Hello,

We fit out workshops and laboratories. We need a plug-in bus duct section: a short steel-clad length of power duct with three phases, neutral and earth, and one outlet for a tap-off box. Sections join end to end in runs over the benches. We expect 2,000 a year.

Each pole, the neutral included, carries 400 A at 600 V, 60 Hz; the outlet carries 100 A. Temperature rise and short circuit are to UL 857, with 22 kA for three cycles (46 kA peak). The earth path needs at least 40% of a phase's conductance. Runs hang indoors at -5 to 40 °C and must be IP40 when no outlet is in use.

Outlets may be at most 400 mm apart. As delivered, a section must fit in 450 x 165 x 115 mm and weigh under 10 kg. It hangs on 41.3 mm strut, with the outlet facing any way. One fitter joins it with hand tools, using no more than 80 N m. The outlet's cover stays attached, needs a tool to open, and stays open by itself.

Our tap-off boxes exist. From the outlet's middle, across and along in mm, their 6 x 40 stabs sit at L1 (-24, -30), L2 (-8, 30), L3 (8, -30) and N (24, 30). The 3 x 20 earth stab, at (36.5, -30), must touch first. All are equally long. One hook needs a 29 x 4 slot at (-64, -13.5); two feet need 15 x 4 seats, 2 deep, at (63, 30.5) and (63, 116). A box pulls with up to 200 N.

We aim at a works cost of 220 dollars. The maker has machining, sheet-metal, press, finishing and assembly shops, and regular suppliers of castings, forgings, extrusions, plastics, rubber, insulation, plating, springs and fasteners.

Regards

The designer's answer:

## What 400 A and 46 kA ask

A copper bar of 40 x 6 has 240 mm², so 400 A is 1.7 A/mm². The box's stabs put neighbouring poles 16 mm apart. At the fault's peak two bars push each other with 2×10⁻⁷ × 46,000² / 0.016 = 26 N per millimetre. That force sets the supports; the box's 200 N is small beside it.

The outlet pitch leaves little length: outlet, joint and cover must all fit in under 400 mm.

## Where the room runs out

| Choice | Taken | Alternative | Why it loses |
|---|---|---|---|
| Bars | on edge, 16 apart throughout | flat, side by side | 4 × 40 + 3 × 10 = 190 wide; the limit is 165 |
| | | closed to a sandwich between outlet and joint | the outer bars must crank about 14 mm in and out again; more bar shapes |
| Bar metal | copper, 40 x 6 | aluminium of equal resistance, about 40 x 10 | leaves 6 between bars; the joint needs 10 |
| Joint | one bolt across all poles | a bolt per pole | an M8 head, nut and two bars take 24 mm; the pitch is 16 |
| Rails | cut and folded sheet | roll-formed | 2 × 2,000 × 0.308 m = 1,232 m a year of the profile both share is little to pay for a set of rolls |
| Outlet cover | two folding leaves | one leaf | 154 long, it would lie 56 mm past the section's end, across the joint |

The rails and the bars serve the cost aim. Two bar shapes, tapped in the near or the far row, serve four poles.

## One bolt for five conductors

Each pole takes 16 mm of the joint: a 6 mm blade, two 3.5 mm splice plates and a 3 mm insulator. Blades overlap the plates by 27 mm. Beside the bolt's bore a pair of plates keeps (54 - 20.5) × 7 = 235 mm², about a bar's section.

An M12 bolt at 68 N m gives about 68 / (0.16 × 0.012) = 35 kN. Friction spreads this over an estimated 31 to 41 kN. Three nested disc springs hold the clamp as the stack warms; they go flat at 47 kN. The nut is keyed in the right rail, so the wrench works from the left alone. A glass-epoxy tube and the insulators' collars keep the bolt off the live plates.

Bars 40 K hotter than the housing gain 17×10⁻⁶ × 302 × 40 = 0.2 mm. The pack therefore floats 0.3 mm each way in the rails, and a looped copper-foil link lets the earth path follow.

## Holding the bars in a fault

Three closed frames stand 66.5 mm apart, with an eye for each bar. An outer frame carries about 83 mm of bar, or 2.2 kN. The post between two eyes is 8.9 wide, 12 deep and 41 long. As a beam fixed at both ends it sees 2,200 × 41 / 12 / (12 × 8.9² / 6) = 47 MPa. Compression-moulded SMC, with a bending strength of about 150 MPa, suits this, subject to the fault test; an open comb would leave each post a cantilever.

## Gripping the box's stabs

Two beryllium-copper leaves per pole stand 5.2 mm apart at their waist. A 6 mm stab moves each by 0.4 mm. With 42 x 1.2 mm leaves and an arm of 27.9 mm that gives about 45 N. The bending stress at the rivet holes is 45 × 27.9 / (33.6 × 1.2² / 6) = 156 MPa. The earth clip's waist lies about 6 mm higher than the jaws', so earth makes first.

## Housings that slide together

Two ties on the near end run into the recessed sides of the section before. Their open slots meet flanged bushes, and a stop screw's bush in a closed hole locks the pair. Bosses leave 0.5 mm of side play. Top and bottom covers close the gap between housings and travel screwed under the duct. Rubber in the rails' upper edges, a gasket at the earth screws and closed-end stowing nuts shut the small ways in.

## A cover that stays put facing any way

The door and flap weigh about 0.4 kg at some 55 mm from the hinge: 215 N mm. A leaf spring presses on the knuckle with about 170 N. At a friction of 0.25, knuckle and pin brake with 170 × 0.25 × 6.4 = 270 N mm. A magnet keeps the flap folded. One captive screw holds both leaves shut.

## Pieces, materials and processes

| Pieces | Material | Process and what it asks |
|---|---|---|
| Rails, panels, ties, covers, door, flap and liners | galvanised steel DX51D, 1.5 mm | laser or turret punch, then folding; one thickness throughout |
| Hinge leaves | galvanised steel DX51D | progressive die |
| Earth casing | aluminium 5052-H32 | laser, bend, tin |
| Earth bar, block, splice | aluminium 6101-T6 | bar: laser and joggle; others: saw and drill; all tinned |
| Earth link | laminated busbar copper | foils press-welded at both ends, tinned |
| Bus bars, splice plates | copper ETP | bars machined, plates stamped; silvered |
| Jaw leaves; stab guides | beryllium copper; brass C260 | progressive dies |
| Earth clip | copper CuCr1Zr | laser, form, tin |
| Bar sleeves, end tapes | polyester film | wound |
| Bar supports; joint insulators | SMC; BMC | compression moulding; draft along the pull |
| Outlet insulator, spacer, cap, anchors, shoes | PBT-GF30 V0 | injection moulding; draft and cored ribs |
| Joint nut, thrust washer, pressure plate | alloy steel 42CrMo4 | mill, turn, laser; tempered |
| Bolt tube and ring; floor liner | G10; GPO-3 | sawn; laser |
| Tie bushes | steel C10C | cold heading |
| Hinge pins | stainless 304 | cut from drawn wire, knurl |
| Door spring | stainless spring steel 301 | laser, form |
| Fillers, plugs; seals | EPDM; foam | cut from extrusion; die-cut |

Bolt, disc springs, screws, plain and conical washers, studs, small nuts, rivets and magnet are bought.

## Building from the floor up

1. Fit the casing with its nuts and shoes and rivet it to the bottom panel. Add spacer, anchors and floor liner.
2. Rivet the leaves to each bar, with the guide held between them, then slide on and bond its sleeves. Thread the bars through the frames and lower the set in.
3. Add cap, outlet insulator, earth bar with link, block and clip.
4. Fit the face panel, joint nut, rails, bushes and ties.
5. Slide the joint pack on from the far end as one cartridge; leave its bolt finger-tight.
6. Pin on the door and stow the covers.

## Check against the brief

| Target | Verdict |
|---|---|
| Outlets within 400 mm | met: 328 |
| 450 x 165 x 115 as delivered | met: 398 x 146 x 100, stowed covers included |
| Under 10 kg | about 8 kg estimated, of which bars 2.6; to be tested by weighing |
| 400 A, 100 A outlet, 600 V, -5 to 40 °C, UL 857 | to be tested |
| 22 kA, 46 kA peak | to be tested |
| Earth at least 40% of a phase | to be tested with its joints; the 68 x 3 aluminium bar gives 204 × 0.57 / 240 = 48% |
| IP40 | missed at a run's open end; elsewhere to be tested, joined, covered and shut |
| 41.3 mm strut, any facing | room met: two flat feet under the rails, 218 - 68 = 150 mm of them clear of the ties; the clamps aren't in the model yet and must be chosen before release |
| One fitter, hand tools, up to 80 N m | torque met: 68; joining alone is to be tried with two sections |
| Box's stabs, slot and seats; earth first | places met: jaws at ±8 and ±24, slot 29 x 4, seats 15.4 x 4 and 2 deep, earth 6 mm ahead; the stabs' length isn't given and must be asked: they have to end 17 to 23 mm below the rails' top |
| Box's pull of 200 N | to be tested |
| Cover attached, opened by tool | met: two hinge pins, one slotted captive screw |
| Cover stays open facing any way | to be tested |
| 220 dollars | not shown; folded rails and shared bar shapes serve it, but parts, plating and assembly must be priced |

Of these weak spots I accept the last two; the first stays open:

- The door's brake needs a friction of at least 0.2, and its spring works at about 850 MPa at the root. The friction must be measured and the strip specified full hard, with a yield of about 965 MPa; below 0.2 the door needs a stronger brake.
- The earth bar alone stays just under half a phase.
- A section leaves its run only lengthwise, after the next one is drawn back.

Still open, and not yet in the model that follows:

- The open end of a run's last section leaves 600 V splice plates within reach and misses IP40. Before release, an end closure must be designed and supplied with every run. The splice plates end only 10 mm inside the mouth, so the closure's distance from them, or its insulation, has to be worked out. It must keep out a 1 mm wire all round, and also shut the two cover nuts in the face panel and the two in the bottom panel, which no joint cover closes there.
- The clamps that hold the rails' feet to the strut must be chosen before release.

design.py (build123d, millimetres) builds the pieces and their assembly, and ends with product, the parts list, where each made piece names the folder of its shop programs. Its other words: bodies: what moves as one, the first standing still; joins: how the copies of a body hold; joints: a tree, each at 0 in the pose drawn; after: joints that move first; holds_by: the pair that keeps a setting, or hand, or load; flexible: thin and springy; stops: copies that meet at the end of a range; order: each copy with the way it comes from, and how far; show: about six seconds of the product at work; stands: false if it is held, hung or bolted down; mounted: what a wall, door or bench holds; set: formed after fitting; comes_out: pulls right out; part_of: the larger machine; in_place: wound, tied or threaded where it sits; carries: the load of its use; yearly: how many are made in a year; spec: the ratings, loads, sizes and flows of such a product; tools: tool points with their payload. Part 1 of 3:

FILE: design.py
"""Steel-clad plug-in bus duct section: 600 V, 400 A, three phases and neutral, one outlet, door folded open."""
from collections import namedtuple
from math import cos, isclose, radians, sin, tan

from build123d import *


# x runs across the duct from its middle, y along it from the face panel's near edge, z up.
# A folded sheet's middle line leaves start at heading degrees. Among its folds a number is a flat,
# and a pair is a bend (degrees to the left, inside radius).
Folded = namedtuple("Folded", "start heading thickness folds")

# ---- Housing
SHEET = 1.5
BEND_R = 1.5
BEND_OUT = BEND_R + SHEET
BEND_MID = BEND_R + SHEET / 2
LENGTH = 288  # to the far end
WIDTH = 142
HEIGHT = 82
FOOT_Z = 8  # of the rails; the joint covers travel under them
TOP_Z = FOOT_Z + HEIGHT
WEB_X = 56  # inner face of the rails' webs
WEB_OUT = WEB_X + SHEET
RAIL_START = -20
CORNER_R = 1  # of small blanks
SHEAR_GAP = 0.05  # beside a lanced tab or bridge
STAKE_D, STAKE_HOLE, STAKE_HEAD_D, STAKE_HEAD_H = 2.8, 3, 5.5, 1.1  # plastic pegs, heat-staked in the sheet

# ---- Small fasteners, by thread
Clinch = namedtuple("Clinch", "d height hole")
CLINCH, CLINCH_SHANK = {3: Clinch(6.3, 1.5, 4.2), 4: Clinch(7.9, 2, 5.4), 5: Clinch(8.7, 2, 6.4)}, 0.9  # clinch nuts
BLIND_NUT_D, BLIND_NUT_H, BLIND_NUT_DEPTH = 5.2, 10, 7  # barrel and thread of the closed-end clinch nut M4
PAN_HEAD = {3: (5.6, 2.4), 4: (8, 3.1)}  # ISO 7045: across, high
M5_AF, M5_HEAD_H, M5_NUT_H = 8, 3.5, 4.7  # ISO 4017 and ISO 4032

# ---- Bus bars
BAR_T, BAR_H, BAR_R = 6, 40, 1
PITCH = 16
BAR_XS = [(pole - 1.5) * PITCH for pole in range(4)]  # L1, L2, L3, N
BAR_Z = FOOT_Z + 38
BAR_TOP = BAR_Z + BAR_H / 2
BLADE_TIP = -77
BEVEL_L, BEVEL_T = 4, 2
FILM = 0.4  # two layers of polyester
SLEEVE_START = -44
SLEEVE_END = 196
TAPE_W, TAPE_T = 48, 0.4  # two turns over the length that stands out of the housing

# ---- Joint pack in the far end
JOINT_Y = 238
JOINT_REACH = 90  # from the face panel to the bolt of the section before
SECTION_PITCH = JOINT_Y + JOINT_REACH
BAR_END = JOINT_Y - (JOINT_REACH + BLADE_TIP)
SPLICE_L, SPLICE_H, SPLICE_T, SPLICE_R = 80, 54, 3.5, 4
PLATE_BORE = 20.5
BARRIER_L, BARRIER_H, BARRIER_R = 92, 68, 4  # their long edges slide on the floor liner, so that the pack can't turn
FLOOR_LINER_W, FLOOR_LINER_T = 80, 0.8  # 15 of creepage from the splice plates to the steel
BARRIER_T = PITCH - BAR_T - 2 * SPLICE_T
BARRIER_XS = [(k - 2) * PITCH for k in range(5)]
COLLAR_D, COLLAR_BORE = 20.2, 16.4
COLLAR_GAP = 0.8  # the clamp goes through the bars alone, and an empty slot closes by no more than this
COLLAR_H = (PITCH - BARRIER_T - COLLAR_GAP) / 2
LEDGE_L, LEDGE_W, LEDGE_H, LEDGE_PITCH, LEDGE_PLAY = 20, 2.4, 2, 52, 0.25  # they keep the plates from turning
PACK_X = BARRIER_XS[-1] + BARRIER_T / 2
PRESSURE_T = 8
EARTH_SPLICE_R, EARTH_SPLICE_BORE = 1, 16.5
RECESS_L, DRILL_POINT = 6.5, 118  # in both faces of the earth splice, for a collar and for the tube's ring
DISC_OD, DISC_ID, DISC_T, DISC_R = 50, 25.4, 3, 0.35  # DIN 2093 A 50
DISCS = 3  # nested: the bolt's 68 N m gives 31 to 41 kN, and they go flat at 47
DISC_CONE = 0.3  # as clamped with 35 kN; 1.1 when free
DISC_X = -PACK_X - PRESSURE_T
THRUST_D, THRUST_T, THRUST_BORE, SPIGOT_D, SPIGOT_L = 30, 2, 13, 25, 8.5  # its spigot is the guide pin for DIN 2093 A 50; the bolt's washer backs its flange
THRUST_X = DISC_X - DISCS * DISC_T - DISC_CONE
THRUST_ROOT_R = 0.4
WASHER_D, WASHER_BORE, WASHER_T = 30, 13, 6  # DIN 7349 M12
PACK_PLAY = 0.3  # of the washer in the left rail's hole and of the nut in the right rail's window: the pack floats with the bars
SOCKET_D, SOCKET_L = 16.1, 5  # the bolt tube is bonded in here
BOLT_D, BOLT_L, BOLT_PITCH, BOLT_AF, BOLT_HEAD = 12, 130, 1.75, 18, 7.5  # ISO 4017 M12, class 8.8
BOLT_X = THRUST_X - THRUST_T - WASHER_T
BOLT_TURNS = 11  # until it leaves the nut
TUBE_D, TUBE_BORE, TUBE_L = 16, 13, 97  # it ends 3.3 short of the nut
TUBE_X = THRUST_X + SPIGOT_L - SOCKET_L
RING_D, RING_L = 20, 3.5  # bonded on the tube's end, it keeps the slack stack together
NUT_L, NUT_H, NUT_T, NUT_R = 40, 30, 13, 2  # its seat bears on the earth conductors with about 45 MPa
NUT_WINDOW, WASHER_HOLE = (NUT_L + 2 * PACK_PLAY, NUT_H + 2 * PACK_PLAY), WASHER_D + 2 * PACK_PLAY
NUT_EAR, NUT_EAR_T = 3, 2  # they lie behind the web and keep the nut captive
NUT_LEAD = 1.2  # chamfer round the seat, for the next earth bar
EDGE_BREAK = 0.5

# ---- Rails
ROLL_H = 8  # the hollow edges
ROLL_R = ROLL_H / 2 - SHEET
ROLL_X = WIDTH / 2 - ROLL_H / 2
FOOT_ROLL_X, FOOT_LIP_X = 62, 52.5
RECESS_R = BEND_OUT  # the ties nest in these corners, and leave no way in for a 1 mm wire
LIP_X = 57
WIDE_LIP_X, WIDE_LIP_Y = 49, (18, 184)  # right lip, beside the window
WIDE_LIP_RUNOUT = (13, 192)
FINGER_X, FINGER_END, FINGER_SLIT = (54, 59), 6, 1.5
EAR_X, EAR_Y = 52, (88, 117)  # on the left lip; it traps the face panel
HOOK_SLOT_X, HOOK_X, HOOK_W = 64, 63, 4  # slot and bridges that locate the plug box
BRIDGE_L, BRIDGE_H, BRIDGE_YS = 20, 2, (146.5, 232)
PILOT_D, PILOT_AT = 2, (63.5, 3)  # hole in the right lip, beside the finger's root
DIMPLE_D, DIMPLE_H, DIMPLE_Y = 3, 0.8, 273  # in line with the bridges
SCORE_W, SCORE_H = 0.5, 0.2  # stamped lines
LIP_SCORES = [((59, 44), 12, 0), ((60.5, 14.5), 4, 90), ((60.5, 282.5), 8, 90)]  # on the right lip: middle, length, angle
RIVET_ZS = (FOOT_Z + 20, TOP_Z - 20)
TIE_RIVET_YS, RAIL_RIVET_YS = (10, 55), (120, 181)
RIVET_D, RIVET_HOLE = 4, 4.1
STUD_D, STUD_L, STUD_PITCH, STUD_HOLE = 5, 12, 0.8, 5.5  # M5, clinched flush in the panels' flanges: they hold the rails' far ends and the tie bushes
STUD_Y = 278
STUDS = [(STUD_Y, z) for z in RIVET_ZS]
TIE_NUT_H, TIE_NUT_FLANGE_D, TIE_NUT_FLANGE_T = 5, 11.8, 1  # DIN 6923 M5
BUSH_D, BUSH_L, BUSH_BORE = 8, 2.2, 5.2  # clamped solid on the web; the next section's tie runs free on this shoulder
BUSH_FLANGE_D, BUSH_FLANGE_T, BUSH_LEAD, BUSH_ROOT_R = 14, 1.3, 0.6, 0.2
BUSH_X = WEB_OUT + BUSH_L + BUSH_FLANGE_T
STOP_AT, STOP_L = (STUD_Y, sum(RIVET_ZS) / 2), 8  # ISO 4017 M5: its bush goes through a closed hole in the tie and locks two housings together
RAIL = Folded((FOOT_LIP_X, FOOT_Z + SHEET / 2), 0, SHEET, [
    FOOT_ROLL_X - FOOT_LIP_X, (180, ROLL_R), FOOT_ROLL_X - WEB_OUT - RECESS_R, (-90, RECESS_R),
    HEIGHT - 2 * (ROLL_H + RECESS_R), (-90, RECESS_R), ROLL_X - WEB_OUT - RECESS_R, (180, ROLL_R), ROLL_X - LIP_X])

# ---- Face and bottom panels
FACE_Z = TOP_Z - SHEET  # top of the face panel
FLOOR_Z = FOOT_Z + 2 * SHEET  # top of the bottom panel
FLANGE_H = 26.5
BOLT_NOTCH_L, BOLT_NOTCH_H = 48, 34  # in the bottom panel's flanges
PANEL_FOLDS = [FLANGE_H - BEND_OUT, (90, BEND_R), 2 * (WEB_X - BEND_OUT), (90, BEND_R), FLANGE_H - BEND_OUT]
FACE_PANEL = Folded((WEB_X - SHEET / 2, FACE_Z - FLANGE_H), 90, SHEET, PANEL_FOLDS)
BOTTOM_PANEL = Folded((SHEET / 2 - WEB_X, FLOOR_Z - SHEET + FLANGE_H), -90, SHEET, PANEL_FOLDS)
RAMP_ROOT, RAMP_TOP, RAMP_L, RAMP_ANGLE = 43, 39, 24.5, 8
RAMP_W = 2 * (WEB_X - BEND_OUT)
RAMP_RUN = RAMP_L * cos(radians(RAMP_ANGLE)) + 2 * BEND_MID * sin(radians(RAMP_ANGLE))
RAMP_DROP = RAMP_L * sin(radians(RAMP_ANGLE)) + 2 * BEND_MID * (1 - cos(radians(RAMP_ANGLE)))
RAMP = Folded((RAMP_ROOT, FACE_Z - SHEET / 2), 180, SHEET, [RAMP_ROOT - RAMP_TOP, (RAMP_ANGLE, BEND_R), RAMP_L, (-RAMP_ANGLE, BEND_R), RAMP_TOP - RAMP_RUN])
ARM_H = 20  # the flanges run on beside the ramp
WINDOW_Y, WINDOW_X = (52.5, 179), 42.5
WINDOW_SHORT_X = 38.5  # at the two corners that the staggered pockets leave free
NOTCH_START = 67.5
LEFT_NOTCH_X, LEFT_NOTCH_END = 49, 150.5
RIGHT_NOTCH_X, RIGHT_NOTCH_END = 45, 162
CATCH_W, CATCH_L, CATCH_Y = 4.5, 5, 44

# ---- Rubber in the rails' hollow upper edges
FILLER_PLAY = 0.2
FILLER_X, FILLER_Y = RAMP_W / 2 + FILLER_PLAY, (RAIL_START, RAMP_ROOT)
PLUG_X, PLUG_L = 54.8, 12  # at the far end, over the face panel's bend
NIB_H = 2.5  # both reach down beside the web's bend

# ---- Joint covers, in their places on a made-up joint
COVER_PLAY = 0.4  # all round
COVER_SCREW_D, COVER_SCREW_L, COVER_SCREW_PITCH, COVER_HOLE = 4, 8, 0.7, 4.5  # ISO 7045 M4
COVER_SCREW_X, COVER_SCREW_Y = 46, 278
COVER_SCREWS = [(side * COVER_SCREW_X, COVER_SCREW_Y) for side in (-1, 1)]  # of the bottom cover
TOP_SCREW_X, TOP_SCREW_Y = 34, 268  # their heads lie in the open flap's domes
TOP_SCREWS = [(side * TOP_SCREW_X, TOP_SCREW_Y) for side in (-1, 1)]
TOP_COVER_Y, BOTTOM_COVER_Y = (285, 331), (272, 318)  # the top cover begins behind the open door
LUG_X, LUG_TIP, LUG_PLAY = (12, 40), 262, 1  # its two lugs reach under the flap, in notches of the liner
WING_Y = (LENGTH + COVER_PLAY, SECTION_PITCH + RAIL_START - COVER_PLAY)  # wings close the gap between two sections' rails
WING_TAB = ROLL_H - BEND_OUT
TOP_COVER_X, BOTTOM_COVER_X = (COVER_PLAY - LIP_X, FINGER_X[0] - COVER_PLAY), (COVER_PLAY - FOOT_LIP_X, FOOT_LIP_X - COVER_PLAY)
TOP_WINGS = Folded((ROLL_X + BEND_MID, TOP_Z - ROLL_H), 90, SHEET, [WING_TAB, (90, BEND_R), 2 * ROLL_X, (90, BEND_R), WING_TAB])
BOTTOM_WINGS = Folded((-FOOT_ROLL_X - BEND_MID, FOOT_Z + ROLL_H), -90, SHEET, [WING_TAB, (90, BEND_R), 2 * FOOT_ROLL_X, (90, BEND_R), WING_TAB])
COVER_LIP = Folded((WING_Y[1], TOP_Z - SHEET / 2), 0, SHEET, [TOP_COVER_Y[1] - WING_Y[1], (-90, BEND_R), RAMP_DROP - BEND_R])  # it stands on the next ramp
COVER_LIP_W = 2 * (FILLER_X - COVER_PLAY)
STOW_Y = 140  # both covers travel nested under the bottom panel
STOW_SCREWS = [(COVER_SCREW_X, STOW_Y + x) for x, _ in TOP_SCREWS]
STOW_HOLES = [(x, COVER_SCREW_Y) for x, _ in TOP_SCREWS]  # in the bottom cover; once it is fitted, the panel backs them

# ---- Ties
TIE_PLAY = 0.4  # in the rails' recess
TIE_Z = (FOOT_Z + ROLL_H + TIE_PLAY, TOP_Z - ROLL_H - TIE_PLAY)
TIE_END = 68
TIE_FOOT, TIE_LIP = 4, 4
BOSS_D, BOSS_H = 11, 0.5  # under the rivets; they give the ties side play on the rails of the section before
TIE_X = WEB_OUT + BOSS_H
TIE_FLAT_X = (TIE_X + BEND_OUT, WIDTH / 2 + TIE_PLAY - BEND_R)
TIE = Folded((TIE_FLAT_X[0] + TIE_FOOT, TIE_Z[0] + SHEET / 2), 180, SHEET, [
    TIE_FOOT, (-90, BEND_R), TIE_Z[1] - TIE_Z[0] - 2 * BEND_OUT, (-90, BEND_R), TIE_FLAT_X[1] - TIE_FLAT_X[0], (90, BEND_R), TIE_LIP])
TIE_LIP_END, TIE_LIP_TOP = RAIL_START - 1, TIE_Z[1] + BEND_R + TIE_LIP
LIP_LEAD_L, LIP_LEAD_H = 6, 3
TIE_HEEL = (LENGTH - SECTION_PITCH, TIE_Z[0] + BEND_OUT)  # the foot ends at the rails of the section before
TIE_TOE, TIE_NOSE = -60, -68  # the web is cut back for the joint's wrench
TIE_SLOT_L, TIE_SLOT_W, TIE_SLOT_Y = 25, 9, STUD_Y - SECTION_PITCH  # open slots, for the bushes on the studs
TIE_END_PLAY = 0.2  # until the slots' ends stop a push
TIE_SLOTS = [(TIE_SLOT_Y + TIE_END_PLAY + (BUSH_D - TIE_SLOT_L) / 2, z) for z in RIVET_ZS]
TIE_EYE_D, TIE_EYE = 9, (TIE_SLOT_Y, STOP_AT[1])  # round the stop screw's bush: it stops a pull after 0.5
TIE_LEAD, TIE_CHAMFER = 2, 3  # flare of their mouths, and lead-in at the web's tip
TIE_THROAT = RIVET_ZS[1] + TIE_SLOT_W / 2  # this edge rides on the upper bush
LEFT_TIE_TIP, LEFT_LIP_TIP, LEFT_TIP_X = -110, -101, (59.5, 68)
TIP_RELIEF, TIP_ANGLE = 1.5, 20  # the tip dips, to find its way under the rail's edge; that bend needs a relief
TIP_L = (LEFT_LIP_TIP - LEFT_TIE_TIP - TIP_RELIEF - BEND_OUT * sin(radians(TIP_ANGLE))) / cos(radians(TIP_ANGLE))
LEFT_TIP = Folded((LEFT_LIP_TIP, TIE_Z[1] - SHEET / 2), 180, SHEET, [TIP_RELIEF, (TIP_ANGLE, BEND_R), TIP_L])
LANCE_L, LANCE_W, LANCE_RISE, LANCE_X = 5, 5.5, 45, 65.5
LANCE_YS = [-80 + 12.5 * k for k in range(3)]
LEFT_BRIDGE_L, LEFT_BRIDGE_AT = 13, (65, -29.5)
TIE_SCORE_L, TIE_SCORE_AT = 5, (LANCE_X, -39.5)  # across the flange, in front of the bridge
LEFT_TIP_CHAMFER = 2
RIGHT_TIE_TIP, RIGHT_WEB_TIP, RIGHT_TIP_X, RIGHT_TIP_CHAMFER = -96, -85, 62, 2
RIGHT_BRIDGE_L, RIGHT_BRIDGE_AT = 24, (66, -55)

# ---- Earth bar and casing
EARTH_T, EARTH_Z, EARTH_R = 3, (FOOT_Z + 7, TOP_Z - 7), 2
EARTH_X = WEB_X - SHEET - EARTH_T
EARTH_NOTCH_D = 21
EARTH_HORN_TIP = -86  # below the near notch
EARTH_LEAD_IN, EARTH_LEAD_ANGLE = 17, 30  # the near notch flares upward
EARTH_GAP = 1  # bar and link stop short of their bolts' axes
EARTH_Y = (EARTH_GAP - JOINT_REACH, 167)  # the link goes on from its far end
JOGGLE, JOGGLE_ANGLE, JOGGLE_R = 1.5, 4, 10  # the fork stands in, clear of the flanges and the stop nut of the section before
JOGGLE_Y = -3  # where the riveted length begins
JOGGLE_L = (JOGGLE - (2 * JOGGLE_R + EARTH_T) * (1 - cos(radians(JOGGLE_ANGLE)))) / sin(radians(JOGGLE_ANGLE))
JOGGLE_RUN = JOGGLE_L * cos(radians(JOGGLE_ANGLE)) + (2 * JOGGLE_R + EARTH_T) * sin(radians(JOGGLE_ANGLE))
EARTH_BAR = Folded((EARTH_Y[0], EARTH_T / 2 - JOGGLE), 0, EARTH_T, [
    JOGGLE_Y - JOGGLE_RUN - EARTH_Y[0], (JOGGLE_ANGLE, JOGGLE_R), JOGGLE_L, (-JOGGLE_ANGLE, JOGGLE_R), EARTH_Y[1] - JOGGLE_Y])
EARTH_SPLICE_T, NUT_X = EARTH_X - JOGGLE - PACK_X, EARTH_X - JOGGLE + EARTH_T
LINK_H, LINK_FOIL = 40, 0.2  # a pack of copper foils as thick as the earth bar, half a phase's section
LINK_Y = (135, JOINT_Y - EARTH_GAP)
LINK_R, LINK_ANGLE, LINK_DEPTH, LINK_CREST = 3, 45, 5.3, 10  # its loop gives 0.2 under about 50 N
LINK_BENDS = Vector(sin(radians(LINK_ANGLE)), 1 - cos(radians(LINK_ANGLE))) * (2 * LINK_R + EARTH_T)  # run and rise of a flank's two bends
LINK_FLANKS = [(rise - LINK_BENDS.Y) / sin(radians(LINK_ANGLE)) for rise in (LINK_DEPTH, LINK_DEPTH + EARTH_T - JOGGLE)]
LINK_RUN = sum(LINK_FLANKS) * cos(radians(LINK_ANGLE)) + 2 * LINK_BENDS.X + LINK_CREST
LINK = Folded((LINK_Y[0], -EARTH_T / 2), 0, EARTH_T, [
    EARTH_Y[1] - LINK_Y[0], (-LINK_ANGLE, LINK_R), LINK_FLANKS[0], (LINK_ANGLE, LINK_R), LINK_CREST,
    (LINK_ANGLE, LINK_R), LINK_FLANKS[1], (-LINK_ANGLE, LINK_R), LINK_Y[1] - EARTH_Y[1] - LINK_RUN])
LINK_STUD_PITCH = (16, 20)  # four M5, clinched flush in the earth bar
LINK_STUDS = [((LINK_Y[0] + EARTH_Y[1] + i * LINK_STUD_PITCH[0]) / 2, BAR_Z + k * LINK_STUD_PITCH[1] / 2) for i in (-1, 1) for k in (-1, 1)]
CASING_X = 40  # inner face of the walls
CASING_OUT = CASING_X + SHEET
CASING_FLOOR = FLOOR_Z + SHEET
CASING_TOP, CASING_FLANGE_X, CASING_END = FOOT_Z + 68.5, 51.2, 188
CASING_FLANGE_START, CASING_RELIEF = 46, 3
CASING_WALL = CASING_TOP - FLOOR_Z - 2 * BEND_OUT
CASING_FLANGE = CASING_FLANGE_X - CASING_X - BEND_OUT
CASING = Folded((-CASING_FLANGE_X, CASING_TOP - SHEET / 2), 0, SHEET, [
    CASING_FLANGE, (-90, BEND_R), CASING_WALL, (90, BEND_R), 2 * (CASING_X - BEND_R), (90, BEND_R), CASING_WALL, (-90, BEND_R), CASING_FLANGE])
CASING_RIVET_D, CASING_RIVET_HOLE = 3.2, 3.3
CASING_RIVET_X = 33.5
CASING_RIVETS = [(side * CASING_RIVET_X, y) for side, ys in ((-1, (30, 170)), (1, (30, 62))) for y in ys]  # beside sleeved lengths only
TONGUE_TIP, TONGUE_Z, TONGUE_CHAMFER = -33, (FOOT_Z + 7.5, EARTH_Z[1]), 4
SHOE_L, SHOE_W, SHOE_H, SHOE_T = 30, 7, 13, 2
SHOE_TAIL_END, SHOE_TAIL_H = 65, 10  # it runs in under the face panel and the spacer cap
SHOE_PEG_YS, SHOE_PEG_DROP = (36, 60), SHOE_H - SHOE_TAIL_H / 2

# ---- Mouldings that carry the bars
DRAFT = 1
FINE_DRAFT = 0.6
WALL = 2.5
ROOT_R, SMALL_R = 1.2, 0.6  # where walls and ribs meet, and where there is little room
COMB_W, COMB_T = 76, 3.5
COMB_SLOT = BAR_T + 2 * FILM + 0.8  # in the end spacer and its cap, wide enough that no fault force reaches them
SEAT_H = BAR_Z - BAR_H / 2 - FILM - CASING_FLOOR
SLEEVE_TOP = BAR_TOP + FILM
SUPPORT_T, SUPPORT_R = 12, 2  # closed frames, for 2.2 kN a bar at 46 kA peak
SUPPORT_HEAD_W, SUPPORT_HEAD_T = 71, 7  # between the outlet's skirts and the stab guides' wings
SUPPORT_PLAY, EYE_PLAY = 0.2, 0.3  # in the casing, and of a bar in its eye
SUPPORT_W, SUPPORT_H = 2 * (CASING_X - SUPPORT_PLAY), CASING_TOP - CASING_FLOOR - SUPPORT_PLAY
EYE_W, EYE_H = BAR_T + 2 * FILM + EYE_PLAY, BAR_H + 2 * FILM + EYE_PLAY
PEG_D, PEG_HOLE, PEG_H, PEG_PITCH = 3.7, 4, 1.4, 32
SPACER_Y, SPACER_END = 7, 14
FIN_TIP, FIN_H = -43, 43
CAP_L, CAP_W = 10, 86
CAP_TOP = FACE_Z - SHEET - RAMP_DROP
CAP_PLAY = 0.2

# ---- Outlet
OUTLET_Y = 116
ROW_Y = 30  # each row of pockets, from the outlet's middle
SUPPORT_PITCH = 66.5
SUPPORT_YS = [OUTLET_Y + k * SUPPORT_PITCH for k in (-1, 0, 1)]
OUTLET_W, OUTLET_L = 102, 136
POCKET_L, POCKET_R = 54, 1.5
POCKET_XS = [(-36, -11.5), (-3, 23.5)]  # near row; the far row is the same, turned half round
DECK_XS = (-43, 31.5)
RIB_XS = [(DECK_XS[0], POCKET_XS[0][0]), (POCKET_XS[0][1], POCKET_XS[1][0]), (POCKET_XS[1][1], DECK_XS[1])]
ROW_L = 2 * ROW_Y
DECK_H, DECK_R, END_WALL_H = 8, 2, 6
RIB_H, RIB_RAMP, RIB_LAND = 2.3, 4, 2
CROWN_Z = DECK_H + RIB_H
BLIND_X, BLIND_END = -39.5, 50  # inner faces of the blind pocket beside the far row
SKIRT_T = 2.2
SKIRT_H = CASING_TOP - SLEEVE_TOP - 1  # clear of the sleeves, which slide under it
BAY_Y = (-ROW_L, ROW_L - SUPPORT_PITCH)  # the near row's room between two supports, from the outlet's middle
GROOVE_L, GROOVE_W = 60, 2.4
SILL_T, SILL_GAP, SILL_X, SILL_Y = 2, 28, 43, 62.5
SCREW_D, SCREW_L, SCREW_HOLE = 3, 6, 3.4  # ISO 7045 M3
SCREW_X = 46.7  # between the deck and the flange's edge
OUTLET_SCREWS = [(-SCREW_X, -44), (-SCREW_X, 31), (SCREW_X, -54), (SCREW_X, 53)]  # from the outlet's middle
JAW_T, JAW_R, JAW_L = 1.2, 2.5, 42
JAW_FOOT = 35  # lap on the bar, silver on silver; a stab levers its toe onto the bar
JAW_NECK, JAW_LEAN, JAW_CONTACT = 1, 3.5, 6.5  # a waist of 5.2: about 45 N a leaf on a 6 mm stab
JAW_FLARE, JAW_LIP = 60, 5.5
JAW = Folded(((BAR_T + JAW_T) / 2, -JAW_FOOT), 90, JAW_T, [JAW_FOOT + JAW_NECK, (JAW_LEAN, JAW_R), JAW_CONTACT, (-JAW_LEAN - JAW_FLARE, JAW_R), JAW_LIP])
JAW_RIVET_PITCH, JAW_RIVET_HOLE = 22, 4.2  # two on the bar's middle line take the leaf's spring force
TOE_RIVET_DROP = 7  # a third, which that force doesn't reach, clamps the toe for the current
JAW_RIVETS = [(-JAW_RIVET_PITCH / 2, 0), (JAW_RIVET_PITCH / 2, 0), (0, -TOE_RIVET_DROP)]
BARE_L = 44
GUIDE_T, GUIDE_R, GUIDE_W, GUIDE_NECK = 0.8, 1, 20, 5.6  # the neck lies between the leaves
GUIDE_FLAT, GUIDE_ANGLE, GUIDE_WING, GUIDE_SHOULDER = 41.5, 76, 11.5, 3
GUIDE_TAB_W, GUIDE_TAB_X = 6, 4.7  # a tab to each side keys it in the leaves
TAB_SLOT_L, TAB_SLOT_W = 6.6, 1.2  # with play, so that the leaves stay free to lift
GUIDE = Folded((0, GUIDE_T / 2), 0, GUIDE_T, [GUIDE_FLAT / 2, (GUIDE_ANGLE, GUIDE_R), GUIDE_WING])  # from the middle outward
CLIP_T, CLIP_R, CLIP_X, CLIP_Y = 1.5, 1.5, 38, (73, 99)
CLIP_ROOM_X, CLIP_PLAY = (32.2, 50.5), 0.5
CLIP_ROOM_Y = (CLIP_Y[0] - CLIP_PLAY, CLIP_Y[1] + CLIP_PLAY)
CLIP_TOP = FACE_Z - SHEET  # clear of the rail's lip and the shut door, so that it is free to give
BOND_D, BOND_L, BOND_HEAD_D, BOND_KEY, BOND_HOLE = 5, 20, 8.5, 4, 5.5  # ISO 4762 M5, through earth bar, clip, block and casing
BOND_WASHER_D, BOND_WASHER_BORE, BOND_WASHER_T = 11, 5.3, 1.2  # DIN 6796 M5, pressed flat
BOND_Y, BOND_Z, BOND_PITCH, BOND_SLOT_W = sum(CLIP_Y) / 2, FOOT_Z + 35, 13, 12
BONDS = [(BOND_Y + side * BOND_PITCH / 2, BOND_Z) for side in (-1, 1)]
GASKET_W, GASKET_PLAY = 4, 0.3  # an arch round the screws' heads, which stands over the bottom panel's flange
GASKET_FOOT = FLOOR_Z - SHEET + FLANGE_H + GASKET_PLAY
BLOCK_L, BLOCK_H, BLOCK_T = CLIP_Y[1] - CLIP_Y[0], 14, EARTH_X - CLIP_T - CASING_OUT
CLIP_LEAN = 2  # the stem stands off the earth bar, so that the jaw can follow the stab
CLIP_DROP, CLIP_LOOP_R, CLIP_LEG, CLIP_PINCH = 31, 2, 27, 4.5  # a waist of 1.9: about 50 N on both faces of a 3 mm stab
CLIP_FLARE, CLIP_LIP = 25, 3.5
CLIP_MID = CLIP_R + CLIP_T / 2
CLIP_RISE = CLIP_TOP - CLIP_R - CLIP_T - BOND_Z - BLOCK_H / 2
CLIP = Folded((EARTH_X - CLIP_T / 2, BOND_Z - BLOCK_H / 2), 90, CLIP_T, [
    BLOCK_H, (CLIP_LEAN, CLIP_R), CLIP_RISE / cos(radians(CLIP_LEAN)), (90 - CLIP_LEAN, CLIP_R),
    EARTH_X - CLIP_X - CLIP_T - 2 * CLIP_MID - CLIP_RISE * tan(radians(CLIP_LEAN)), (90, CLIP_R),
    CLIP_DROP, (-180 - CLIP_PINCH, CLIP_LOOP_R), CLIP_LEG, (CLIP_PINCH + CLIP_FLARE, CLIP_R), CLIP_LIP])
TAP_YS = [OUTLET_Y - ROW_Y, OUTLET_Y + ROW_Y] * 2  # by pole
ANCHOR_X = (-38, 24)
KEY_T, KEY_L, KEY_H = 3.5, 14, 2.2  # each bar is keyed under its jaw
NOTCH_W, NOTCH_H = 16, 2.5  # in the bars' lower edges: 1.2 of play each way for their growth

# ---- Door
KNUCKLE_BORE, CURL = 5, 300
KNUCKLE_R = KNUCKLE_BORE / 2 + SHEET
KNUCKLE_MID = KNUCKLE_R - SHEET / 2
HINGE_Y, HINGE_Z = 190.5, TOP_Z + KNUCKLE_R
DOOR_W, DOOR_L = 103, 93
FOLD_Y = HINGE_Y + DOOR_L
DOOR_KNUCKLE_W, FOLD_KNUCKLE_W, KNUCKLE_GAP = 40, 86, 0.5
KNUCKLE_ROOM = 2 * KNUCKLE_R + KNUCKLE_GAP
DOOR = Folded(Vector(0, KNUCKLE_MID).rotate(Axis.Z, CURL), CURL, SHEET, [(-CURL, KNUCKLE_BORE / 2), DOOR_L, (-CURL, KNUCKLE_BORE / 2)])
FLAP_L = 61  # second leaf, folded under the open door
FLAP_EDGE = -3.7  # between its knuckles, less than 0.5 from the door's
DOME_D, DOME_H = 9, 4  # over the top cover's screws
DOMES = [(x, y - FOLD_Y) for x, y in TOP_SCREWS]
FLAP = Folded((-FLAP_L, -KNUCKLE_MID), 0, SHEET, [FLAP_L, (CURL, KNUCKLE_BORE / 2)])
LEAF_W = (DOOR_W - DOOR_KNUCKLE_W) / 2 - KNUCKLE_GAP
LEAF_X = (DOOR_W - LEAF_W) / 2
LEAF_FLAT, LEAF_ANGLE = 20, 20
LEAF_DROP = HINGE_Z - FACE_Z - SHEET / 2
LEAF_RAMP = (LEAF_DROP - KNUCKLE_MID * cos(radians(LEAF_ANGLE)) - BEND_MID * (1 - cos(radians(LEAF_ANGLE)))) / sin(radians(LEAF_ANGLE))
LEAF = Folded(Vector(0, -KNUCKLE_MID).rotate(Axis.Z, -LEAF_ANGLE - CURL), -LEAF_ANGLE - CURL, SHEET, [
    (CURL, KNUCKLE_BORE / 2), LEAF_RAMP, (LEAF_ANGLE, BEND_R), LEAF_FLAT])
LEAF_RIVET_D, LEAF_RIVET_HOLE, LEAF_RIVET_Y, LEAF_RIVET_PITCH = 3, 3.1, 16, 16
LEAF_RIVETS = [(side * LEAF_X + k * LEAF_RIVET_PITCH / 2, HINGE_Y + LEAF_RIVET_Y) for side in (-1, 1) for k in (-1, 1)]
PIN_D, PIN_GRIP_D, PIN_GRIP_L = 4.8, 5.08, 7
LINER_X, LINER_R = (-43, 48.5), 2
SEAL_W, SEAL_GAP, SEAL_R = 8, 0.5, 0.5
SEAL_T = 2.2  # the shut door squeezes it to the liner's thickness
SEAL_X = LINER_X[0] - SEAL_GAP - SEAL_W
FLAP_LINER_X = (SEAL_X, LINER_X[1])
LINER_START = 4.5
SEAM_X, SEAM_Y, SEAM_W, SEAM_H = 41, (70, 94), 0.15, 0.3  # a fine line in the liner, beside the flap's knuckle
LINER_RELIEF = 2  # each liner stops so far short of the other leaf's knuckle
LOCK_D, LOCK_L, LOCK_PITCH, LOCK_HEAD_D, LOCK_HEAD_H, LOCK_SLOT = 3, 6, 0.5, 8, 1.8, 0.8  # captive M3 screw, head as DIN 921
LOCK_Y, LOCK_ROOM, LOCK_TURNS = CATCH_Y + DOOR_L - HINGE_Y, 9, 9  # from the flap's pin; it stands so many turns out
CAGE_W, CAGE_H, CAGE_WINGS, CAGE_T = 8, 3, 20, 0.8  # its floating nut under the square catch
MAGNET_D, MAGNET_H, MAGNET_R, MAGNET_Y = 6, 5, 0.2, -30  # it keeps the flap folded against the door
SPRING_T, SPRING_R, SPRING_W = 0.8, 3.2, 38  # the leaf that brakes and bonds the door's knuckle
SPRING_FOOT, SPRING_ANGLE, SPRING_LEAD, SPRING_LIP = 10, 2, 15, 1.5
SPRING_FREE = 6.5  # its root is bent so many degrees further than it sits
SPRING_ARM = (TOP_Z - FACE_Z - SPRING_T - (2 * SPRING_R + SPRING_T) * (1 - cos(radians(SPRING_ANGLE)))) / sin(radians(SPRING_ANGLE))
SPRING_ROOT = SPRING_ARM * cos(radians(SPRING_ANGLE)) + (2 * SPRING_R + SPRING_T) * sin(radians(SPRING_ANGLE))
SPRING = Folded((SPRING_ROOT + SPRING_FOOT, SPRING_T / 2), 180, SPRING_T, [
    SPRING_FOOT, (-SPRING_ANGLE, SPRING_R), SPRING_ARM, (SPRING_ANGLE + SPRING_LEAD, SPRING_R), SPRING_LIP])
SPRING_RIVET_Y, SPRING_RIVET_PITCH = 24, 20
SPRING_RIVETS = [(side * SPRING_RIVET_PITCH / 2, HINGE_Y + SPRING_RIVET_Y) for side in (-1, 1)]


# ---- Sketches that several pieces share
def across(y):
    """The plane of x and z at y; it extrudes toward the blades."""
    return Plane.XZ.offset(-y)


def sheet_section(plane, sheet):
    """The section of a folded sheet."""
    start, heading, thickness, folds = sheet
    here, way = Vector(*start), Vector(1, 0).rotate(Axis.Z, heading)
    left, sides = way.rotate(Axis.Z, 90), (thickness / 2, -thickness / 2)
    with BuildSketch(plane) as section:
        with BuildLine():
            Line(*[here + left * side for side in sides])
            for fold in folds:
                if isinstance(fold, tuple):
                    angle, radius = fold
                    centre = here + left * (radius + thickness / 2) * (1 if angle > 0 else -1)
                    for side in sides:
                        ThreePointArc(*[centre + (here + left * side - centre).rotate(Axis.Z, angle * part) for part in (0, 0.5, 1)])
                    here, way, left = centre + (here - centre).rotate(Axis.Z, angle), way.rotate(Axis.Z, angle), left.rotate(Axis.Z, angle)
                else:
                    for side in sides:
                        Line(here + left * side, here + left * side + way * fold)
                    here = here + way * fold
            Line(*[here + left * side for side in sides])
        make_face()
    return section.sketch


def patch(plane, us, vs, radius=0):
    """A rectangle between two values on each axis of the plane."""
    with BuildSketch(plane) as sketch:
        with Locations((sum(us) / 2, sum(vs) / 2)):
            Rectangle(abs(us[1] - us[0]), abs(vs[1] - vs[0]))
        if radius:
            fillet(sketch.vertices(), radius)
    return sketch.sketch


def outline(plane, corners):
    """A polygon, its corners counter-clockwise."""
    with BuildSketch(plane) as sketch:
        Polygon(*corners, align=None)
    return sketch.sketch


def circles(plane, places, diameter):
    with BuildSketch(plane) as sketch:
        with Locations(*places):
            Circle(diameter / 2)
    return sketch.sketch


def about(middle, size):
    return middle - size / 2, middle + size / 2


def narrowed(span, height):
    """What the draft leaves of a span at that height."""
    return about(sum(span) / 2, span[1] - span[0] - 2 * height * tan(radians(DRAFT)))


def rivet_places(ys):
    return [(y, z) for y in ys for z in RIVET_ZS]


def bridge_section(x, y, top, length):
    """A strap, cut along both sides and pressed down on ramps of 45 degrees."""
    (y0, y1), lean = about(y, length), SHEET / 2 * tan(radians(22.5))
    low = top - BRIDGE_H
    return outline(Plane.YZ.offset(x), [
        (y0 - SHEET, top), (y0 - SHEET, top - SHEET), (y0 - lean, top - SHEET), (y0 + BRIDGE_H - lean, low - SHEET),
        (y1 - BRIDGE_H + lean, low - SHEET), (y1 + lean, top - SHEET), (y1 + SHEET, top - SHEET), (y1 + SHEET, top),
        (y1 - lean, top), (y1 - BRIDGE_H - lean, low), (y0 + BRIDGE_H + lean, low), (y0 + lean, top)])


def emboss(plane, diameter, height):
    """The cone that a round emboss raises on the plane; the same cone is missing one thickness lower."""
    with BuildPart() as cone:
        with Locations(plane):
            Cone(diameter / 2 + height, diameter / 2, height, align=(Align.CENTER, Align.CENTER, Align.MIN))
    return cone.part


def ring(outer, inner, length):
    with BuildPart() as tube:
        with BuildSketch():
            Circle(outer / 2)
            Circle(inner / 2, mode=Mode.SUBTRACT)
        extrude(amount=length)
    return tube.part


def bar_slots(floor, mouth):
    """The four drafted slots that take the sleeved bars, in x and z."""
    narrow = COMB_SLOT / 2
    wide = narrow + abs(mouth - floor) * tan(radians(FINE_DRAFT))
    with BuildSketch(Plane.XZ) as sketch:
        with GridLocations(PITCH, 0, len(BAR_XS), 1):
            Polygon((-narrow, floor), (narrow, floor), (wide, mouth), (-wide, mouth), align=None)
        fillet(sketch.vertices().group_by(Axis.Y)[0 if floor < mouth else -1], BAR_R)
    return sketch.sketch


def stake(staked):
    """A peg along z through one sheet: with its head, or as moulded, with the same volume."""
    with BuildPart() as peg:
        extrude(circles(Plane.XY, [(0, 0)], STAKE_D), SHEET + (0 if staked else STAKE_HEAD_H * (STAKE_HEAD_D / STAKE_D) ** 2))
        if staked:
            extrude(circles(Plane.XY.offset(SHEET), [(0, 0)], STAKE_HEAD_D), STAKE_HEAD_H)
    return peg.part


def inside_corners(builder):
    return builder.part.edges().filter_by(lambda edge: edge.is_interior)


# ---- Housing
def rail_blank():
    """The section and holes that both rails have, as on the right."""
    with BuildPart() as rail:
        extrude(sheet_section(across(LENGTH), RAIL), LENGTH - RAIL_START, dir=(0, -1, 0))
        web = Plane.YZ.offset(WEB_X)
        extrude(circles(web, rivet_places(TIE_RIVET_YS + RAIL_RIVET_YS), RIVET_HOLE), SHEET, mode=Mode.SUBTRACT)
        extrude(circles(web, STUDS, STUD_HOLE), SHEET, mode=Mode.SUBTRACT)
        extrude(circles(web, [STOP_AT], CLINCH[STUD_D].hole), SHEET, mode=Mode.SUBTRACT)
    return rail.part


def make_left_rail():
    lip = Plane.XY.offset(FACE_Z)
    with BuildPart() as rail:
        add(rail_blank())
        extrude(patch(lip, (EAR_X, LIP_X), EAR_Y), SHEET)
        extrude(patch(lip, about(HOOK_SLOT_X, HOOK_W), EAR_Y), SHEET, mode=Mode.SUBTRACT)
        extrude(circles(Plane.YZ.offset(WEB_X), [(JOINT_Y, BAR_Z)], WASHER_HOLE), SHEET, mode=Mode.SUBTRACT)
        mirror(about=Plane.YZ, mode=Mode.REPLACE)
    return rail.part


def make_right_rail():
    lip = Plane.XY.offset(FACE_Z)
    with BuildPart() as rail:
        add(rail_blank())
        extrude(outline(lip, [(LIP_X, WIDE_LIP_RUNOUT[0]), (LIP_X, WIDE_LIP_RUNOUT[1]), (WIDE_LIP_X, WIDE_LIP_Y[1]), (WIDE_LIP_X, WIDE_LIP_Y[0])]), SHEET)
        # Finger beside the joint cover
        extrude(patch(lip, FINGER_X, (RAIL_START, WIDE_LIP_Y[0])), SHEET)
        extrude(patch(lip, (FINGER_X[1], FINGER_X[1] + FINGER_SLIT), (RAIL_START, FINGER_END)), SHEET, mode=Mode.SUBTRACT)
        for y in BRIDGE_YS:
            extrude(patch(lip, about(HOOK_X, HOOK_W), about(y, BRIDGE_L)), SHEET, mode=Mode.SUBTRACT)
            extrude(bridge_section(HOOK_X, y, TOP_Z, BRIDGE_L), HOOK_W / 2 - SHEAR_GAP, both=True)
        extrude(circles(lip, [PILOT_AT], PILOT_D), SHEET, mode=Mode.SUBTRACT)
        with BuildSketch(lip.offset(SHEET)):
            for middle, length, angle in LIP_SCORES:
                with Locations(middle):
                    Rectangle(length, SCORE_W, rotation=angle)
        extrude(amount=-SCORE_H, mode=Mode.SUBTRACT)
        dimple = Plane((HOOK_X, DIMPLE_Y, FACE_Z), z_dir=(0, 0, -1))
        add(emboss(dimple, DIMPLE_D, DIMPLE_H))
        add(emboss(dimple.offset(-SHEET), DIMPLE_D, DIMPLE_H), mode=Mode.SUBTRACT)
        # Slot round the earth screws' heads
        with BuildSketch(Plane.YZ.offset(WEB_X)):
            with Locations((BOND_Y, BOND_Z)):
                SlotCenterToCenter(BOND_PITCH, BOND_SLOT_W)
        extrude(amount=SHEET, mode=Mode.SUBTRACT)
        # Window that keys the joint nut
        extrude(patch(Plane.YZ.offset(WEB_X), about(JOINT_Y, NUT_WINDOW[0]), about(BAR_Z, NUT_WINDOW[1]), NUT_R), SHEET, mode=Mode.SUBTRACT)
    return rail.part


def rail_hollow(inner):
    """The room in the right rail's upper edge from x = inner outward, with a nib that follows the web's bend."""
    floor, bend = FACE_Z - 2 * ROLL_R, RECESS_R + SHEET
    with BuildSketch(Plane.XZ) as room:
        add(patch(Plane.XY, (inner, ROLL_X), (floor, FACE_Z)))
        add(patch(Plane.XY, (WEB_X, WEB_X + bend), (floor - NIB_H, floor)))
        with Locations((ROLL_X, floor + ROLL_R)):
            Circle(ROLL_R)
        with Locations((WEB_X + bend, floor - bend)):
            Circle(bend, mode=Mode.SUBTRACT)
    return room.sketch


def make_rail_filler():
    """It closes the slot beside the ramp, and backs the finger's slit and the small hole."""
    with BuildPart() as filler:
        extrude(rail_hollow(FILLER_X), (FILLER_Y[1] - FILLER_Y[0]) / 2, both=True)
    return filler.part


def make_rail_plug():
    """What falls through the hook slots stays in the rail, and does not reach the joint."""
    with BuildPart() as plug:
        extrude(rail_hollow(PLUG_X), PLUG_L / 2, both=True)
        extrude(patch(Plane.XZ, (0, WEB_X), (BAR_Z, FACE_Z), BEND_OUT), PLUG_L, both=True, mode=Mode.SUBTRACT)
    return plug.part


def flange_holes():
    with BuildSketch(Plane.YZ) as holes:
        add(circles(Plane.XY, rivet_places(TIE_RIVET_YS + RAIL_RIVET_YS), RIVET_HOLE))
        add(circles(Plane.XY, STUDS, STUD_D))
    return holes.sketch

def window_corners():
    near, far = WINDOW_Y
    (clip_near, clip_far), clip_x = CLIP_ROOM_Y, CLIP_ROOM_X[1]
    return [(-WINDOW_X, near), (WINDOW_SHORT_X, near), (WINDOW_SHORT_X, NOTCH_START), (RIGHT_NOTCH_X, NOTCH_START),
            (RIGHT_NOTCH_X, clip_near), (clip_x, clip_near), (clip_x, clip_far), (RIGHT_NOTCH_X, clip_far),
            (RIGHT_NOTCH_X, RIGHT_NOTCH_END), (WINDOW_X, RIGHT_NOTCH_END), (WINDOW_X, far), (-WINDOW_SHORT_X, far),
            (-WINDOW_SHORT_X, LEFT_NOTCH_END), (-LEFT_NOTCH_X, LEFT_NOTCH_END), (-LEFT_NOTCH_X, NOTCH_START), (-WINDOW_X, NOTCH_START)]


def make_face_panel():
    underside = Plane.XY.offset(FACE_Z - SHEET)
    flange_edge = FACE_Z - FLANGE_H
    with BuildPart() as panel:
        extrude(sheet_section(across(LENGTH), FACE_PANEL), LENGTH - RAMP_ROOT, dir=(0, -1, 0))
        extrude(sheet_section(Plane.YZ, RAMP), RAMP_W / 2, both=True)
        for x in (-WEB_X, WEB_X - SHEET):
            extrude(patch(Plane.YZ.offset(x), (0, RAMP_ROOT), (flange_edge, flange_edge + ARM_H)), SHEET)
        extrude(outline(underside, window_corners()), SHEET, mode=Mode.SUBTRACT)
        extrude(patch(underside, about(0, CATCH_W), about(CATCH_Y, CATCH_L)), SHEET, mode=Mode.SUBTRACT)
        extrude(circles(underside, LEAF_RIVETS + SPRING_RIVETS, LEAF_RIVET_HOLE), SHEET, mode=Mode.SUBTRACT)
        extrude(circles(underside, TOP_SCREWS, CLINCH[COVER_SCREW_D].hole), SHEET, mode=Mode.SUBTRACT)
        extrude(flange_holes(), WIDTH, both=True, mode=Mode.SUBTRACT)
    return panel.part


def make_bottom_panel():
    with BuildPart() as panel:
        extrude(sheet_section(across(LENGTH), BOTTOM_PANEL), LENGTH - RAIL_START, dir=(0, -1, 0))
        extrude(flange_holes(), WIDTH, both=True, mode=Mode.SUBTRACT)
        extrude(patch(Plane.YZ, about(JOINT_Y, BOLT_NOTCH_L), about(BAR_Z, BOLT_NOTCH_H), BEND_R), WIDTH, both=True, mode=Mode.SUBTRACT)
        extrude(circles(Plane.XY, CASING_RIVETS, CASING_RIVET_HOLE), FLOOR_Z, mode=Mode.SUBTRACT)
        extrude(circles(Plane.XY, COVER_SCREWS + STOW_SCREWS, CLINCH[COVER_SCREW_D].hole), FLOOR_Z, mode=Mode.SUBTRACT)
    return panel.part


def joint_cover(z, xs, ys, wings):
    """A plate that laps both sections' panels, with a wing to each side."""
    with BuildPart() as cover:
        extrude(patch(Plane.XY.offset(z), xs, ys), SHEET)
        fillet(cover.edges().filter_by(Axis.Z).group_by(Axis.Y)[0], CORNER_R)
        extrude(sheet_section(across(WING_Y[1]), wings), WING_Y[1] - WING_Y[0], dir=(0, -1, 0))
    return cover.part


def cover_lugs(plane, play=0):
    """The top cover's two lugs, or the room for them."""
    with BuildSketch(plane) as lugs:
        add(patch(Plane.XY, (LUG_X[0] - play, LUG_X[1] + play), (LUG_TIP - play, LENGTH), CORNER_R + play))
        mirror(about=Plane.YZ)
    return lugs.sketch


def make_top_cover():
    underside = Plane.XY.offset(FACE_Z)
    with BuildPart() as cover:
        add(joint_cover(FACE_Z, TOP_COVER_X, TOP_COVER_Y, TOP_WINGS))
        extrude(cover_lugs(underside), SHEET, dir=(0, 0, 1))
        extrude(sheet_section(Plane.YZ, COVER_LIP), COVER_LIP_W / 2, both=True)
        extrude(circles(underside, TOP_SCREWS, COVER_HOLE), SHEET, mode=Mode.SUBTRACT)
    return cover.part


def make_bottom_cover():
    with BuildPart() as cover:
        add(joint_cover(FOOT_Z, BOTTOM_COVER_X, BOTTOM_COVER_Y, BOTTOM_WINGS))
        fillet(cover.edges().filter_by(Axis.Z).group_by(Axis.Y)[-1], CORNER_R)
        extrude(circles(Plane.XY.offset(FOOT_Z), COVER_SCREWS + STOW_HOLES, COVER_HOLE), SHEET, mode=Mode.SUBTRACT)
    return cover.part


def tie_front(web_tip):
    """The web's front edge in y and z, from the heel up: the flared mouths of both slots, and the chamfered tip."""
    (low, high), sill = about(RIVET_ZS[0], TIE_SLOT_W), TIE_THROAT - TIE_SLOT_W
    run = 1.5 * TIE_LEAD
    return [TIE_HEEL, (TIE_TOE, TIE_HEEL[1]), (TIE_TOE, low - TIE_LEAD), (TIE_TOE + run, low), (TIE_TOE + run, high), (TIE_TOE, high + TIE_LEAD),
            (TIE_NOSE, sill - TIE_LEAD), (TIE_NOSE + run, sill), (TIE_NOSE + run, TIE_THROAT), (web_tip + TIE_CHAMFER, TIE_THROAT), (web_tip, TIE_THROAT + TIE_CHAMFER)]


def tie_blank(tip, web_tip):
    """The lipped channel that both ties are cut from, as on the right."""
    front, beyond = tie_front(web_tip), tip - SHEET
    with BuildPart() as tie:
        extrude(sheet_section(across(TIE_END), TIE), TIE_END - tip, dir=(0, -1, 0))
        extrude(patch(Plane.XY, (TIE_FLAT_X[1], WIDTH), (TIE_LIP_END, TIE_END)), TOP_Z, mode=Mode.SUBTRACT)
        for y, z in rivet_places(TIE_RIVET_YS):
            boss = Plane((TIE_X, y, z), z_dir=(-1, 0, 0))
            add(emboss(boss, BOSS_D, BOSS_H))
            add(emboss(boss.offset(-SHEET), BOSS_D, BOSS_H), mode=Mode.SUBTRACT)
        with BuildSketch(Plane.YZ):
            Polygon((beyond, 0), (TIE_HEEL[0], 0), *front, (beyond, front[-1][1]), align=None)
            with Locations((tip, TIE_LIP_TOP)):
                Polygon((0, 0), (0, -LIP_LEAD_H), (LIP_LEAD_L, 0), align=None)
            with Locations(*rivet_places(TIE_RIVET_YS)):
                Circle(RIVET_HOLE / 2)
            with Locations(*TIE_SLOTS):
                SlotOverall(TIE_SLOT_L, TIE_SLOT_W)
            with Locations(TIE_EYE):
                Circle(TIE_EYE_D / 2)
        extrude(amount=WIDTH, mode=Mode.SUBTRACT)
    return tie.part


def make_left_tie():
    flange = Plane.XY.offset(TIE_Z[1] - SHEET)
    root, lean = LANCE_X - LANCE_L / 2, SHEET / 2 * tan(radians(LANCE_RISE / 2))
    slope = Vector(1, 0).rotate(Axis.Z, -LANCE_RISE)
    upper, lower = Vector(root + lean, TIE_Z[1]), Vector(root - lean, TIE_Z[1] - SHEET)
    tab = [upper - Vector(SHEET, 0), (upper.X - SHEET, lower.Y), lower, lower + slope * (LANCE_L - lean), upper + slope * (LANCE_L + lean), upper]
    with BuildPart() as tie:
        add(tie_blank(LEFT_LIP_TIP, LEFT_LIP_TIP))
        # Tip, relieved from the web's bend
        extrude(sheet_section(Plane.YZ.offset(LEFT_TIP_X[0]), LEFT_TIP), TIE_FLAT_X[1] - LEFT_TIP_X[0], dir=(1, 0, 0))
        extrude(patch(Plane.XY, (0, TIE_FLAT_X[0]), (LEFT_LIP_TIP - TIP_RELIEF, LEFT_LIP_TIP)), TOP_Z, mode=Mode.SUBTRACT)
        extrude(outline(Plane.XY, [(LEFT_TIP_X[1], LEFT_TIE_TIP), (WIDTH, LEFT_TIE_TIP), (WIDTH, LEFT_LIP_TIP), (TIE_FLAT_X[1], LEFT_LIP_TIP)]), TOP_Z, mode=Mode.SUBTRACT)
        corners = tie.edges().filter_by(lambda edge: isclose(edge.length, SHEET))
        chamfer(corners.sort_by_distance((LEFT_TIP_X[0], LEFT_TIE_TIP, TIE_Z[1]))[0], LEFT_TIP_CHAMFER)
        extrude(patch(flange.offset(SHEET), about(TIE_SCORE_AT[0], TIE_SCORE_L), about(TIE_SCORE_AT[1], SCORE_W)), -SCORE_H, mode=Mode.SUBTRACT)
        for y in LANCE_YS:
            extrude(patch(flange, about(LANCE_X, LANCE_L), about(y, LANCE_W)), SHEET, mode=Mode.SUBTRACT)
            extrude(outline(across(y), tab), LANCE_W / 2 - SHEAR_GAP, both=True)
        extrude(patch(flange, about(LEFT_BRIDGE_AT[0], HOOK_W), about(LEFT_BRIDGE_AT[1], LEFT_BRIDGE_L)), SHEET, mode=Mode.SUBTRACT)
        extrude(bridge_section(*LEFT_BRIDGE_AT, TIE_Z[1], LEFT_BRIDGE_L), HOOK_W / 2 - SHEAR_GAP, both=True)
        mirror(about=Plane.YZ, mode=Mode.REPLACE)
    return tie.part


def make_right_tie():
    flange = Plane.XY.offset(TIE_Z[1] - SHEET)
    with BuildPart() as tie:
        add(tie_blank(RIGHT_TIE_TIP, RIGHT_WEB_TIP))
        extrude(patch(Plane.XY, (0, RIGHT_TIP_X), (RIGHT_TIE_TIP, RIGHT_WEB_TIP)), TOP_Z, mode=Mode.SUBTRACT)
        chamfer(tie.edges().filter_by(Axis.Z).group_by(Axis.Y)[0].sort_by(Axis.X)[0], RIGHT_TIP_CHAMFER)
        extrude(patch(flange, about(RIGHT_BRIDGE_AT[0], HOOK_W), about(RIGHT_BRIDGE_AT[1], RIGHT_BRIDGE_L)), SHEET, mode=Mode.SUBTRACT)
        extrude(bridge_section(*RIGHT_BRIDGE_AT, TIE_Z[1], RIGHT_BRIDGE_L), HOOK_W / 2 - SHEAR_GAP, both=True)
    return tie.part


def make_tie_bush():
    """Its shoulder stands on the rail's web, at z = 0; the flange keeps the tie on, and its chamfer leads it in."""
    with BuildPart() as bush:
        extrude(circles(Plane.XY.offset(BUSH_L), [(0, 0)], BUSH_FLANGE_D), BUSH_FLANGE_T)
        chamfer(bush.edges().group_by(Axis.Z)[0], BUSH_LEAD)
        extrude(circles(Plane.XY, [(0, 0)], BUSH_D), BUSH_L)
        fillet(bush.edges().filter_by(GeomType.CIRCLE).group_by(Axis.Z)[1].sort_by(SortBy.RADIUS)[0], BUSH_ROOT_R)
        Hole(BUSH_BORE / 2)
    return bush.part


# ---- Earth path
def earth_bar_side(plane):
    with BuildSketch(plane) as side:
        add(patch(Plane.XY, EARTH_Y, (BAR_Z, EARTH_Z[1]), EARTH_R))
        add(patch(Plane.XY, (EARTH_HORN_TIP, EARTH_Y[1]), EARTH_Z, EARTH_R))
        # The fork is notched round the joint bolt of the section before
        with Locations((-JOINT_REACH, BAR_Z)):
            Circle(EARTH_NOTCH_D / 2, mode=Mode.SUBTRACT)
        with Locations((EARTH_Y[0], BAR_Z + EARTH_LEAD_IN)):
            drop = EARTH_LEAD_IN - EARTH_NOTCH_D / 2 * sin(radians(EARTH_LEAD_ANGLE))
            Polygon((0, 0), (0, -drop), (drop * tan(radians(EARTH_LEAD_ANGLE)), -drop), align=None, mode=Mode.SUBTRACT)
        fillet(side.vertices().sort_by_distance((EARTH_HORN_TIP, BAR_Z - EARTH_NOTCH_D / 2))[0], EARTH_R)
        add(circles(Plane.XY, rivet_places(TIE_RIVET_YS + RAIL_RIVET_YS[:1]), RIVET_HOLE), mode=Mode.SUBTRACT)
        add(circles(Plane.XY, BONDS, BOND_HOLE), mode=Mode.SUBTRACT)
        add(circles(Plane.XY, LINK_STUDS, STUD_D), mode=Mode.SUBTRACT)
    return side.sketch
